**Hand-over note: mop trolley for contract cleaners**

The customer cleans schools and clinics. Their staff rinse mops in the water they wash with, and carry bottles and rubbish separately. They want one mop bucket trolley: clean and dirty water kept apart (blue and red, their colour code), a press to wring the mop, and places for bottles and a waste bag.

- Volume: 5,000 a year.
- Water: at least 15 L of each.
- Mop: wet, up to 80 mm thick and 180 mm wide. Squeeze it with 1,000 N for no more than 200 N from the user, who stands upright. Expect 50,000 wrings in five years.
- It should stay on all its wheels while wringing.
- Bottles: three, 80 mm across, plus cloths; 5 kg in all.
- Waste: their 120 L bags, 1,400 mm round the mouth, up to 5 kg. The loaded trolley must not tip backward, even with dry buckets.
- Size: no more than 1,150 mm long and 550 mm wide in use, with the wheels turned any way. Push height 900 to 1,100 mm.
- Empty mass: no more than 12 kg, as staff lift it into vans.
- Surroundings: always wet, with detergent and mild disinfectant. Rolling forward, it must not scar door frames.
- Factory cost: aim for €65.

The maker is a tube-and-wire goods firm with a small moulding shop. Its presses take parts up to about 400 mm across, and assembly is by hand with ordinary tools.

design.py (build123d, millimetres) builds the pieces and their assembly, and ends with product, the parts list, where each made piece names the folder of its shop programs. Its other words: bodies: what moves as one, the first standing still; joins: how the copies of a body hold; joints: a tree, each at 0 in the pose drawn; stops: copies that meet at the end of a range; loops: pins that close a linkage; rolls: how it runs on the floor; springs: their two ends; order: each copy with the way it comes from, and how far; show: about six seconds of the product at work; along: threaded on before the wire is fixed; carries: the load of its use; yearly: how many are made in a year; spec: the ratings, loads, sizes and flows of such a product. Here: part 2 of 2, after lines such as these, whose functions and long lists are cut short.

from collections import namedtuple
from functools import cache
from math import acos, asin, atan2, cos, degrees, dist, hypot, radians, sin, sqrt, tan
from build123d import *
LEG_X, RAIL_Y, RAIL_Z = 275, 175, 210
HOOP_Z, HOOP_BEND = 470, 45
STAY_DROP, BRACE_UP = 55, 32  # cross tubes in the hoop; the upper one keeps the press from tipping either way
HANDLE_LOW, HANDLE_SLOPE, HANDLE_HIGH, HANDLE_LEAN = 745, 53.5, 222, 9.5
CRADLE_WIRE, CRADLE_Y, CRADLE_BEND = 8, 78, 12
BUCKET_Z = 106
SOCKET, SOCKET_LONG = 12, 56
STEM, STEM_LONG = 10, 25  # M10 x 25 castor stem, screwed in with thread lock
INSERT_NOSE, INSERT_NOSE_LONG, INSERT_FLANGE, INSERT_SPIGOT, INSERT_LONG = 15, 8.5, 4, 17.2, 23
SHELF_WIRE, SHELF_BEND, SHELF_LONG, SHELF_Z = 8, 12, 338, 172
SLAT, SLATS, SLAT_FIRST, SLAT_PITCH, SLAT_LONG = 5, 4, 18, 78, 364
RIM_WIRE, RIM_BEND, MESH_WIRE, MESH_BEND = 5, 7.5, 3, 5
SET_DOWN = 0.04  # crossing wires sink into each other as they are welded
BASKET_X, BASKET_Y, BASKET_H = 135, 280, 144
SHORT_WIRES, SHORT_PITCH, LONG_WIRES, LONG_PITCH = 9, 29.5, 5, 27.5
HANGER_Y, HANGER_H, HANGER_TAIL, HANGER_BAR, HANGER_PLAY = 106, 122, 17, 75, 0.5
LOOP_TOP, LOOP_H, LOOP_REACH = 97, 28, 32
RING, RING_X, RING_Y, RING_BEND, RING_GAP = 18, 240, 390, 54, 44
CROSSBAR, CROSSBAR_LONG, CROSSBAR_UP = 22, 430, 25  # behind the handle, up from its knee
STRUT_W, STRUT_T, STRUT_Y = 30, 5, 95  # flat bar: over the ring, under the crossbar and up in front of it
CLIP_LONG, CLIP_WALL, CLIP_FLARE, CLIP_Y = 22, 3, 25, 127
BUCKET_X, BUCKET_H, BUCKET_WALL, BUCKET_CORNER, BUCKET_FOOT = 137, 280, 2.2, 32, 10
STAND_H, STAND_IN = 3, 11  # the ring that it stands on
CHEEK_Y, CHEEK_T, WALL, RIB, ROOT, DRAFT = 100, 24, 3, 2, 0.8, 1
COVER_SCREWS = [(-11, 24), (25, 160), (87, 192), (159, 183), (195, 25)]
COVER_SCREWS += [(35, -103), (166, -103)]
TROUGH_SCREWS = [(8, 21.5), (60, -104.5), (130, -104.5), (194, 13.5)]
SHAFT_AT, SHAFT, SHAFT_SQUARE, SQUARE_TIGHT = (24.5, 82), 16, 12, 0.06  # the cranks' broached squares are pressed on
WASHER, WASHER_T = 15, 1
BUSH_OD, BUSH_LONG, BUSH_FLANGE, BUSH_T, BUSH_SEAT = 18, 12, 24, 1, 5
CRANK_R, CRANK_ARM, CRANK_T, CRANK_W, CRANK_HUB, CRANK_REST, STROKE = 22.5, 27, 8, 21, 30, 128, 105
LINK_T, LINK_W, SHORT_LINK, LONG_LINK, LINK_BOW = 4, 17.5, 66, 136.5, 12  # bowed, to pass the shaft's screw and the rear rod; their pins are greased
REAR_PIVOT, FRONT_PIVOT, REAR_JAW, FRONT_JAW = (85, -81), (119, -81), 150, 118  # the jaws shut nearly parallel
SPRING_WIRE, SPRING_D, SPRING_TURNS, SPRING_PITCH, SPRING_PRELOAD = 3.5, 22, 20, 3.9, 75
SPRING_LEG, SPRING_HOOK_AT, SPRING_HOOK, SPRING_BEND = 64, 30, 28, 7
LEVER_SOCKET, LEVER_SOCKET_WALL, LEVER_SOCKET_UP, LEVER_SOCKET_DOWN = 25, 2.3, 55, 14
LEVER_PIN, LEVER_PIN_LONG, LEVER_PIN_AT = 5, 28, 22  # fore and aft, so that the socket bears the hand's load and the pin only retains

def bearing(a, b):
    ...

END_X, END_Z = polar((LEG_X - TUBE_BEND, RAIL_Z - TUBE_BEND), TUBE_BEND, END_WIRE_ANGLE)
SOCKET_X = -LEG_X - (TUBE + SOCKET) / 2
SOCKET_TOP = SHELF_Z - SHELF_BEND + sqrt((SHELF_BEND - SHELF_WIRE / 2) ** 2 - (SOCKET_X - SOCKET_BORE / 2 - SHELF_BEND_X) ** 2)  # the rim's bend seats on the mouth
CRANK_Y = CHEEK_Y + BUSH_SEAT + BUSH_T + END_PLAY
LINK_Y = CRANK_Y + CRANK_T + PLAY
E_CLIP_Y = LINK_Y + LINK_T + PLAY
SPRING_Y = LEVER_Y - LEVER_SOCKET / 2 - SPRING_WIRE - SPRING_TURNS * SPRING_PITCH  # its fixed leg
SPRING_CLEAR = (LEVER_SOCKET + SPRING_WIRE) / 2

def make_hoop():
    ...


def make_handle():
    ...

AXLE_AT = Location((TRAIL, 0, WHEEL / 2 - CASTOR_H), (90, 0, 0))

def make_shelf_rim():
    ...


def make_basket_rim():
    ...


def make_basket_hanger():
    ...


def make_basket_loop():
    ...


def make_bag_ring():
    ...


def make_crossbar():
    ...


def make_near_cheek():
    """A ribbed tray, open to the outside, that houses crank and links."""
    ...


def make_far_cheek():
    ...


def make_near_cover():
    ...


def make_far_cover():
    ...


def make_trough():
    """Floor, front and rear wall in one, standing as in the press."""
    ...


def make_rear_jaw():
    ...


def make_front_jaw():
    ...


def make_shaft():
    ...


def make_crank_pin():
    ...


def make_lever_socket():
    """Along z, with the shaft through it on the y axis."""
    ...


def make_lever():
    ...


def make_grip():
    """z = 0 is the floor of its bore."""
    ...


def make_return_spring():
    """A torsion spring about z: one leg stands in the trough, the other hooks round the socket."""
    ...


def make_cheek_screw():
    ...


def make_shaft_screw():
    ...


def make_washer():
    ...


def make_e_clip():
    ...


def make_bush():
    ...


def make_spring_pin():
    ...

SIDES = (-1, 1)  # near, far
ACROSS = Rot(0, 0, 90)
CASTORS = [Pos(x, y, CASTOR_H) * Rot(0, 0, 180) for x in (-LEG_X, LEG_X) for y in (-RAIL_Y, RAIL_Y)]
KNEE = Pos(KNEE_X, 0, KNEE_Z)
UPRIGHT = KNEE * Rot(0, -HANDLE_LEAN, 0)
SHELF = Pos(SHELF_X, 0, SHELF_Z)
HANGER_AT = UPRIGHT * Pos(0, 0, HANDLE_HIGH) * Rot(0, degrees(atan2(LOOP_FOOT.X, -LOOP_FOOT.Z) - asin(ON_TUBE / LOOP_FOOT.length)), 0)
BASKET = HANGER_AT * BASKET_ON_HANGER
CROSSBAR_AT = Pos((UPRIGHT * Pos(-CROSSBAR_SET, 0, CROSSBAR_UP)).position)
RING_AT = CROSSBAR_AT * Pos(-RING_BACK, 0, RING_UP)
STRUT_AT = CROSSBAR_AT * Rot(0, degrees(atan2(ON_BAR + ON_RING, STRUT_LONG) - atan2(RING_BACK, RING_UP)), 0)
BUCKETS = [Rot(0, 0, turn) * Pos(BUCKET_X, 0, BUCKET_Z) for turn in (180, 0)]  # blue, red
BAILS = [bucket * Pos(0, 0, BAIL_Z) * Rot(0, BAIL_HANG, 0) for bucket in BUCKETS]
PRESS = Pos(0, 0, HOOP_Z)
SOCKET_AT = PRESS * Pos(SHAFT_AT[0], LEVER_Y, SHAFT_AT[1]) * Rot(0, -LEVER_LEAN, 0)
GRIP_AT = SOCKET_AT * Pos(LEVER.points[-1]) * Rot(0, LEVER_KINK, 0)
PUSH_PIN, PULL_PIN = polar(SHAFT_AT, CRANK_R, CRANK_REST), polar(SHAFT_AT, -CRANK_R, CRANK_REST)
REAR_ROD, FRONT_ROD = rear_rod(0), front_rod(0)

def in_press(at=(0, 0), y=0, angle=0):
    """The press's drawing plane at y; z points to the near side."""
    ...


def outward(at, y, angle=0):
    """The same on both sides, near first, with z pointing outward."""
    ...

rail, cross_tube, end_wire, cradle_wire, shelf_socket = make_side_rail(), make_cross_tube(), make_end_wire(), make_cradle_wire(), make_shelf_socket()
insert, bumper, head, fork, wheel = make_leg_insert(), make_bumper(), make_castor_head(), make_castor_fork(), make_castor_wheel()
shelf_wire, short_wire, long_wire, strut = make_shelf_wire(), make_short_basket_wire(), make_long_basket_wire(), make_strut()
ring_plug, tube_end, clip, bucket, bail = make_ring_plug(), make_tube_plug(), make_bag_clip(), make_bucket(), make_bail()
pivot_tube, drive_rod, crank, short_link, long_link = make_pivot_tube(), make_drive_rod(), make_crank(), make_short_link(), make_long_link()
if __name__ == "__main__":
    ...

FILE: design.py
    crank_pin, e_clip, bush, washer, screw, shaft_screw = make_crank_pin(), make_e_clip(), make_bush(), make_washer(), make_cheek_screw(), make_shaft_screw()
    assembly = Compound(children=[
        *[Pos(0, s * RAIL_Y, RAIL_Z) * rail for s in SIDES],  # Side rail
        Pos(0, 0, HOOP_Z) * ACROSS * make_hoop(),  # Hoop-1

        *[Pos(0, 0, z) * ACROSS * cross_tube for z in (RAIL_Z + BRACE_UP, HOOP_Z - STAY_DROP)],  # Cross tube
        KNEE * make_handle(),  # Handle-1
        *[Pos(s * END_X, 0, END_Z) * ACROSS * end_wire for s in SIDES],  # End wire
        *[Pos(0, s * CRADLE_Y, BUCKET_Z - CRADLE_WIRE / 2) * cradle_wire for s in SIDES],  # Cradle wire
        *[Pos(SOCKET_X, s * RAIL_Y, SOCKET_TOP - SOCKET_LONG / 2) * Rot(0, 90, 0) * shelf_socket for s in SIDES],  # Shelf socket
        *[at * insert for at in CASTORS],  # Leg insert
        *[at * bumper for at in CASTORS],  # Bumper
        *[at * head for at in CASTORS],  # Castor head
        *[at * fork for at in CASTORS],  # Castor fork
        *[at * wheel for at in CASTORS],  # Castor wheel
        SHELF * make_shelf_rim(),  # Shelf rim-1
        *[SHELF * Pos(-SLAT_FIRST - k * SLAT_PITCH, 0, -(SHELF_WIRE + SLAT) / 2) * ACROSS * shelf_wire for k in range(SLATS)],  # Shelf wire
        BASKET * make_basket_rim(),  # Basket rim-1
        *[BASKET * Pos(BASKET_X / 2, 0, MESH_WIRE - SET_DOWN - BASKET_H) * at * short_wire for at in GridLocations(0, SHORT_PITCH, 1, SHORT_WIRES)],  # Short basket wire
        *[BASKET * Pos(BASKET_X / 2, 0, -BASKET_H) * at * ACROSS * long_wire for at in GridLocations(LONG_PITCH, 0, LONG_WIRES, 1)],  # Long basket wire
        HANGER_AT * Pos(0, 0, -HANGER_PLAY) * make_basket_hanger(),  # Basket hanger-1
        BASKET * Pos(0, 0, -LOOP_TOP) * make_basket_loop(),  # Basket loop-1
        RING_AT * make_bag_ring(),  # Bag ring-1
        CROSSBAR_AT * Rot(0, -HANDLE_LEAN, 0) * ACROSS * make_crossbar(),  # Crossbar-1
        *[STRUT_AT * Pos(0, s * STRUT_Y, 0) * strut for s in SIDES],  # Strut
        *[RING_AT * Pos(-RING_X, s * RING_GAP / 2, 0) * Rot(s * 90, 0, 0) * ring_plug for s in SIDES],  # Ring plug
        *[CROSSBAR_AT * Pos(0, s * CROSSBAR_LONG / 2, 0) * Rot(-s * 90, 0, 0) * tube_end for s in SIDES],  # Tube plug
        *[RING_AT * Pos(x, s * CLIP_Y, 0) * Rot(90, 0, turn) * clip for x, turn in ((-RING_X, 0), (0, 180)) for s in SIDES],  # Bag clip
        BUCKETS[0] * bucket,  # Blue bucket-1
        BUCKETS[1] * bucket,  # Red bucket-1
        *[at * bail for at in BAILS],  # Bail
        in_press(y=-CHEEK_Y) * make_near_cheek(),  # Near cheek-1
        in_press(y=CHEEK_Y) * make_far_cheek(),  # Far cheek-1
        in_press(y=-CHEEK_Y - CHEEK_T) * make_near_cover(),  # Near cover-1
        in_press(y=CHEEK_Y + CHEEK_T) * make_far_cover(),  # Far cover-1
        PRESS * make_trough(),  # Trough-1
        *[at * screw for spot in TROUGH_SCREWS for at in outward(spot, CHEEK_Y + WALL)],  # Cheek screw
        *[at * screw for spot in COVER_SCREWS for at in outward(spot, CHEEK_Y + CHEEK_T + WALL)],  # Cheek screw

        in_press(REAR_PIVOT, 0, bearing(REAR_PIVOT, REAR_ROD)) * Rot(-90, 0, 0) * make_rear_jaw(),  # Rear jaw-1
        in_press(FRONT_PIVOT, 0, bearing(FRONT_PIVOT, FRONT_ROD)) * Rot(90, 0, 0) * make_front_jaw(),  # Front jaw-1
        *[in_press(at) * Rot(0, 90, 0) * pivot_tube for at in (REAR_PIVOT, FRONT_PIVOT)],  # Pivot tube
        *[in_press(at) * drive_rod for at in (REAR_ROD, FRONT_ROD)],  # Drive rod
        in_press(SHAFT_AT, 0, CRANK_REST) * Rot(0, 90, 0) * Rot(90, 0, 0) * make_shaft(),  # Shaft-1
        *[at * bush for at in outward(SHAFT_AT, CHEEK_Y + BUSH_SEAT)],  # Bush
        *[at * crank for at in outward(SHAFT_AT, CRANK_Y, CRANK_REST)],  # Crank
        *[at * washer for at in outward(SHAFT_AT, CRANK_Y + CRANK_T)],  # Washer
        *[at * shaft_screw for at in outward(SHAFT_AT, CRANK_Y + CRANK_T + WASHER_T)],  # Shaft screw, thread lock
        *[at * crank_pin for spot in (PUSH_PIN, PULL_PIN) for at in outward(spot, CRANK_Y)],  # Crank pin
        *[in_press(PUSH_PIN, s * (LINK_Y + LINK_T / 2), bearing(PUSH_PIN, REAR_ROD)) * short_link for s in SIDES],  # Short link
        *[in_press(PULL_PIN, s * (LINK_Y + LINK_T / 2), bearing(PULL_PIN, FRONT_ROD)) * long_link for s in SIDES],  # Long link
        *[at * e_clip for spot in (PUSH_PIN, PULL_PIN, REAR_ROD, FRONT_ROD) for at in outward(spot, E_CLIP_Y + 0.05)],  # E-clip
        in_press(SHAFT_AT, SPRING_Y) * make_return_spring(),  # Return spring-1
        SOCKET_AT * make_lever_socket(),  # Lever socket-1
        SOCKET_AT * make_lever(),  # Lever-1

        SOCKET_AT * Pos(LEVER_PIN_LONG / 2, 0, LEVER_PIN_AT) * Rot(0, 90, 0) * make_spring_pin(),  # Spring pin-1
        GRIP_AT * make_grip(),  # Grip-1
    ])


def made(name, material, finish, folder=None):
    return {name: {"folder": folder or name.lower().replace(" ", "_"), "material": material, "finish": finish}}


S235, S355, GREY = "mild steel S235", "structural steel S355", "#66717a plastic"
CASTOR = {"bought": "swivel castor 75 x 25, 92 high, stem M10 x 25 on hexagon 17, bolted axle, total brake, 60 kg", "material": "zinc steel", "finish": "zinc steel"}
PLUG = {"material": "polyethylene", "finish": "black plastic", "grams": 1.5}
pieces = {}
for names, material, finish in [
    (["Side rail", "Hoop", "Cross tube", "Handle", "Crossbar", "End wire", "Cradle wire", "Shelf rim", "Strut", "Shaft", "Lever"], S355, "chrome"),
    (["Leg insert", "Shelf socket", "Shelf wire", "Basket rim", "Short basket wire", "Long basket wire", "Basket hanger", "Basket loop",
      "Bag ring", "Lever socket"], S235, "chrome"),
    (["Crank", "Short link", "Long link", "Pivot tube"], S355, "zinc steel"),
    (["Drive rod"], "steel C45", "zinc steel"),
    (["Crank pin"], "cold-heading steel C10C", "zinc steel"),
    (["Return spring"], "stainless spring steel 301", "stainless steel"),
    (["Near cheek", "Far cheek"], "PP-GF30", GREY),
    (["Near cover", "Far cover", "Trough"], "PP", GREY),
    (["Rear jaw", "Front jaw"], "PP-GF30", "#26282b plastic"),
    (["Bail"], "PP-GF30", "#97a3ad plastic"),
    (["Bumper"], "PP", "#dc3c32 plastic"),
    (["Bag clip"], "acetal (POM)", "#27409a plastic"),
    (["Grip"], "TPE", "#27409a plastic"),
]:
    for name in names:
        pieces |= made(name, material, finish)
pieces["Leg insert"]["threads"] = [{"male": False, "d": STEM, "pitch": 1.5, "from": [0, 0, 0], "to": [0, 0, INSERT_LONG]}]
pieces |= made("Blue bucket", "PP", "#0449b4 plastic", "bucket") | made("Red bucket", "PP", "#b8062a plastic", "bucket") | {
    "Castor head": CASTOR | {"grams": 76, "threads": [{"male": True, "d": STEM, "pitch": 1.5, "from": [0, 0, 0], "to": [0, 0, STEM_LONG]}]},
    "Castor fork": CASTOR | {"grams": 140},  # with the brake
    "Castor wheel": CASTOR | {"material": "rubber", "finish": "#7f857a rubber", "grams": 101},  # a rubber tyre on a plastic hub
    "Ring plug": PLUG | {"bought": "ribbed tube end plug for tube dia. 18 x 1-2"},
    "Tube plug": PLUG | {"bought": "ribbed tube end plug for tube dia. 22 x 1-2"},
    "Cheek screw": {"bought": "TAPPING 4.2x16", "finish": "brass"},
    "Shaft screw, thread lock": {"bought": "ISO7045 M5x12"},
    "Washer": {"bought": "large or penny washer ISO7093 M5, 15 x 1, zinc steel", "material": "zinc steel", "finish": "zinc steel", "grams": 1.2},
    "E-clip": {"bought": "DIN6799 6", "finish": "zinc steel"},
    "Bush": {"bought": "flanged plain bush 16 x 18 x 12, flange 24, plastic", "material": "acetal (POM)", "finish": "dark grey plastic", "grams": 1.2},
    "Spring pin": {"bought": "slotted spring pin ISO 8752 5 x 28, stainless A2", "material": "stainless spring steel 301", "finish": "stainless steel", "grams": 2.6},
}


def copies(name, count, first=1):
    return [f"{name}-{k}" for k in range(first, first + count)]


def joined(kind, these, those):
    return [[a, b, kind] for a in these for b in those]


def paired(kind, these, those):
    return [[a, b, kind] for a, b in zip(these, those)]


def put(names, way=None, travel=30):
    return {"put": [names] if isinstance(names, str) else names} | ({"from": list(way), "travel": travel} if way else {})


def spot(at, y=0):
    return [at[0], y, HOOP_Z + at[1]]


def hung(name, at, up, lift):
    """Its weight keeps it on the frame, and it is lifted off by hand."""
    return {"name": name, "type": "slide", "on": "frame", "moves": name, "at": list(at.position), "axis": list(up), "range": [0, lift], "loose": True}


def hinge(name, on, at, axis=(0, 1, 0), **more):
    return {"name": name, "type": "hinge", "on": on, "moves": name, "at": list(at), "axis": list(axis)} | more


RAILS, ENDS, CRADLES, SOCKETS = copies("Side rail", 2), copies("End wire", 2), copies("Cradle wire", 2), copies("Shelf socket", 2)
SHORTS, LONGS, STRUTS = copies("Short basket wire", SHORT_WIRES), copies("Long basket wire", LONG_WIRES), copies("Strut", 2)
SHELF_WIRES, CHEEKS, BUCKET_COPIES = copies("Shelf wire", SLATS), ["Near cheek-1", "Far cheek-1"], ["Blue bucket-1", "Red bucket-1"]
TROUGH_COPIES = copies("Cheek screw", 2 * len(TROUGH_SCREWS))
COVER_COPIES = copies("Cheek screw", 2 * len(COVER_SCREWS), len(TROUGH_COPIES) + 1)
LINKS = [(f"{side} {size} link", f"{size.title()} link-{k + 1}", pin, rod, jaw_body, s * (LINK_Y + LINK_T / 2))
         for size, pin, rod, jaw_body in (("short", PUSH_PIN, REAR_ROD, "rear jaw"), ("long", PULL_PIN, FRONT_ROD, "front jaw"))
         for k, (side, s) in enumerate(zip(("near", "far"), SIDES))]
X, Y, Z = Vector(1, 0, 0), Vector(0, 1, 0), Vector(0, 0, 1)
HANDLE_UP, HANDLE_FRONT, BASKET_UP, BASKET_FRONT = Plane(UPRIGHT).z_dir, Plane(UPRIGHT).x_dir, Plane(BASKET).z_dir, Plane(BASKET).x_dir


def cheek_works(k):
    """Crank, links and cover of the near (0) or far (1) side."""
    out, n = Y * SIDES[k], k + 1
    return [
        {"group": f"crank {n}", "steps": [put(f"Crank-{n}"), put([f"Crank pin-{n}", f"Crank pin-{n + 2}"], -out, 20)]},
        put(f"@crank {n}", out), put(f"Washer-{n}", out), put(f"Shaft screw, thread lock-{n}", out), put([f"Short link-{n}", f"Long link-{n}"], out),
        {"put": copies("E-clip", 8)[k::2], "path": [[-10, 0, 0], list(out * 20)]},
        put(("Near cover-1", "Far cover-1")[k], out), put(COVER_COPIES[k::2], out),
    ]


product = {
    "name": "Double-bucket mop trolley with lever press",
    "yearly": 5000,
    "pieces": pieces,
    "bodies": {
        "frame": RAILS,
        "basket": ["Basket rim-1", "Basket hanger-1", "Basket loop-1", *SHORTS, *LONGS],
        "press": [*CHEEKS, "Near cover-1", "Far cover-1", "Trough-1", "Return spring-1", *TROUGH_COPIES, *COVER_COPIES, *copies("Bush", 2), *copies("Pivot tube", 2)],
        "lever": ["Shaft-1", "Lever socket-1", "Lever-1", "Spring pin-1", "Grip-1",
                  *copies("Crank", 2), *copies("Washer", 2), *copies("Shaft screw, thread lock", 2), *copies("Crank pin", 4), *copies("E-clip", 4)],
        "rear jaw": ["Rear jaw-1", "Drive rod-1", *copies("E-clip", 2, 5)],
        "front jaw": ["Front jaw-1", "Drive rod-2", *copies("E-clip", 2, 7)],
        **{name: [copy] for name, copy, *_ in LINKS},
        "blue bail": ["Bail-1"],
        "red bail": ["Bail-2"],
        **{f"{part} {k}": [f"Castor {part}-{k}"] for part in ("fork", "wheel") for k in range(1, 5)},
    },
    "joins": [
        # frame, bag holder and shaft: TIG; the handle and the bag holder are fixed
        *joined("weld", RAILS, ["Hoop-1", "Handle-1", *ENDS]),
        *joined("weld", ["Hoop-1"], ["Cross tube-1", "Cross tube-2", "Handle-1"]),
        *paired("weld", SOCKETS, RAILS), *paired("weld", copies("Leg insert", 4), 2 * RAILS),
        *joined("weld", ["Crossbar-1"], ["Handle-1", *STRUTS]), *joined("weld", ["Bag ring-1"], STRUTS), ["Lever socket-1", "Shaft-1", "weld"],
        *joined("weld", ENDS, CRADLES), *joined("weld", ["Shelf rim-1"], SHELF_WIRES),
        *joined("weld", ["Basket rim-1"], [*SHORTS, *LONGS, "Basket hanger-1"]), *joined("weld", LONGS, SHORTS),
        *joined("weld", ["Basket hanger-1"], SHORTS[1:-1]), *joined("weld", ["Basket loop-1"], SHORTS),
        *joined("rests", BUCKET_COPIES, CRADLES), *joined("rests", ["Shelf rim-1"], SOCKETS), *paired("snap", copies("Bail", 2), BUCKET_COPIES),
        *joined("press", copies("Ring plug", 2), ["Bag ring-1"]), *joined("press", copies("Tube plug", 2), ["Crossbar-1"]),
        *[[copy, "Bag ring-1", kind] for copy in copies("Bag clip", 4) for kind in ("press", "snap")],  # it sits tight on the ring, and snaps over it
        *paired("press", copies("Bush", 2), CHEEKS),
        *joined("press", copies("Crank", 2), ["Shaft-1"]), *paired("press", copies("Crank pin", 4), 2 * copies("Crank", 2)),
        *joined("press", ["Spring pin-1"], ["Lever-1", "Lever socket-1"]), ["Grip-1", "Lever-1", "press"],
    ],
    "joints": [
        hung("basket", HANGER_AT, HANDLE_UP, 190),
        hung("press", PRESS, Z, 160),
        hinge("lever", "press", spot(SHAFT_AT), range=[0, STROKE]),
        hinge("rear jaw", "press", spot(REAR_PIVOT)),
        hinge("front jaw", "press", spot(FRONT_PIVOT)),
        *[hinge(name, "lever", spot(pin, y)) for name, _, pin, _, _, y in LINKS],
        *[hinge(name, "frame", at.position, Plane(at).y_dir * -1, slack=True) for name, at in zip(("blue bail", "red bail"), BAILS)],
        *[hinge(f"fork {k}", "frame", at.position, Z) for k, at in enumerate(CASTORS, 1)],
        *[hinge(f"wheel {k}", f"fork {k}", (at * AXLE_AT).position) for k, at in enumerate(CASTORS, 1)],
    ],
    "loops": [{"between": [name, jaw_body], "at": spot(rod, y), "axis": [0, 1, 0]} for name, _, _, rod, jaw_body, y in LINKS],
    "stops": [{"joint": "lever", "at": turn, "between": ["Drive rod-2", "Far cheek-1"]} for turn in (0, STROKE)],
    "springs": [{"copy": "Return spring-1", "from": ["press", spot((SHAFT_AT[0] - SPRING_D / 2, SHAFT_AT[1] - SPRING_LEG), SPRING_Y)],
                 "to": ["lever", list((SOCKET_AT * Pos(SPRING_CLEAR, LEVER_SOCKET / 2 - 1, SPRING_HOOK_AT)).position)]}],
    "rolls": {"along": [1, 0, 0], "wheels": [[f"wheel {k}", f"Castor wheel-{k}"] for k in range(1, 5)]},
    "order": [
        put("Side rail-1"), put(ENDS, Y), put("Side rail-2", Y), put(CRADLES, -Z, 90),
        {"group": "hoop", "steps": [put("Hoop-1"), put(copies("Cross tube", 2), -Z, 210)]}, put("@hoop", Z),
        {"group": "bag holder", "steps": [put("Crossbar-1"), put("Strut-1", -Y, 150), put("Strut-2", Y, 150), put("Bag ring-1", -Plane(STRUT_AT).x_dir)]},
        put("Handle-1", -X, 450), put("@bag holder", -X, 60), put(SOCKETS, -X), put(copies("Leg insert", 4), -Z),
        put(copies("Bumper", 4), -Z), *[put([f"Castor {part}-{k}" for part in ("head", "fork", "wheel")], -Z, 45) for k in range(1, 5)],
        {"group": "shelf", "steps": [put("Shelf rim-1"), put(SHELF_WIRES, -Z, 70)]}, put("@shelf", Z, 70),
        *[{"group": f"bucket {k}", "steps": [put(bucket_copy), {"put": [f"Bail-{k}"], "path": [[0, 0, -20], [s * 200, 0, 0]]}]}
          for k, (bucket_copy, s) in enumerate(zip(BUCKET_COPIES, SIDES), 1)],
        {"put": ["@bucket 2"], "path": [[4, 0, 0], [0, 0, 380]]},
        {"group": "press", "steps": [
            put("Trough-1"), put("Return spring-1", Z),
            {"group": "shaft", "steps": [
                put("Shaft-1"), put("Lever socket-1", Y, 50), put("Lever-1", Plane(SOCKET_AT).z_dir, 65), put("Spring pin-1", Plane(SOCKET_AT).x_dir),
                put("Grip-1", Plane(GRIP_AT).z_dir, 110)]},
            put("@shaft", Y, 220),  # the lever is then turned forward against the spring until the links are on
            {"group": "far cheek", "steps": [put("Far cheek-1"), put("Bush-2", Y)]}, put("@far cheek", Y), put(TROUGH_COPIES[1::2], Y),
            put(copies("Pivot tube", 2), -Y, 230), put(["Rear jaw-1", "Front jaw-1"], -Y, 230), put(copies("Drive rod", 2), -Y, 230),
            {"group": "near cheek", "steps": [put("Near cheek-1"), put("Bush-1", -Y)]}, put("@near cheek", -Y), put(TROUGH_COPIES[::2], -Y),
            *cheek_works(0), *cheek_works(1)]},
        put("@press", Z, 160), {"put": ["@bucket 1"], "path": [[-20, 0, 10], [0, 0, 110], [-400, 0, 0]]},
        *[put(f"Tube plug-{k}", Y * s, 15) for k, s in enumerate(SIDES, 1)], *[put(f"Ring plug-{k}", Y * -s, 15) for k, s in enumerate(SIDES, 1)],
        put(copies("Bag clip", 2), -X), put(copies("Bag clip", 2, 3), X, 25),
        {"group": "basket", "steps": [put("Basket rim-1"), put(SHORTS, -BASKET_UP), put(LONGS, -BASKET_UP, 150), put(["Basket hanger-1", "Basket loop-1"], -BASKET_FRONT)]},
        {"put": ["@basket"], "path": [list(HANDLE_UP * 35), list(HANDLE_FRONT * 60)]},
    ],
    "show": [{"move": {"roll": 250}, "seconds": 1.5}, {"move": {"lever": STROKE}, "seconds": 1.5}, {"move": {"lever": 0}, "seconds": 1},
             {"move": {"blue bail": 80}, "seconds": 1}, {"move": {"blue bail": 0, "roll": 0}, "seconds": 1.5}],
    # one bag of 50 N hangs on the ring and stands on the shelf; with it and a full basket the trolley is steady even when the buckets are dry
    "carries": [*[{"on": [copy], "newtons": 170, "at": list((at * Pos(0, 0, STAND_H + BUCKET_WALL)).position)} for copy, at in zip(BUCKET_COPIES, BUCKETS)],
                {"on": LONGS + SHORTS, "newtons": 50}, {"on": ["Bag ring-1", *SHELF_WIRES], "newtons": 50}],
    "spec": {"size": [None, None, 1000], "use": "wet",
             "loads": [{"joint": "lever", "newtons": 200}, *[{"on": copy, "newtons": 50, "way": [0, 0, -1]} for copy in ("Bag ring-1", "Shelf rim-1")]],
             "work": [{"drive": "lever", "by": "arm", "out": "rear jaw", "travel": 14, "newtons": 2 * 1000 * REAR_JAW}]},
}
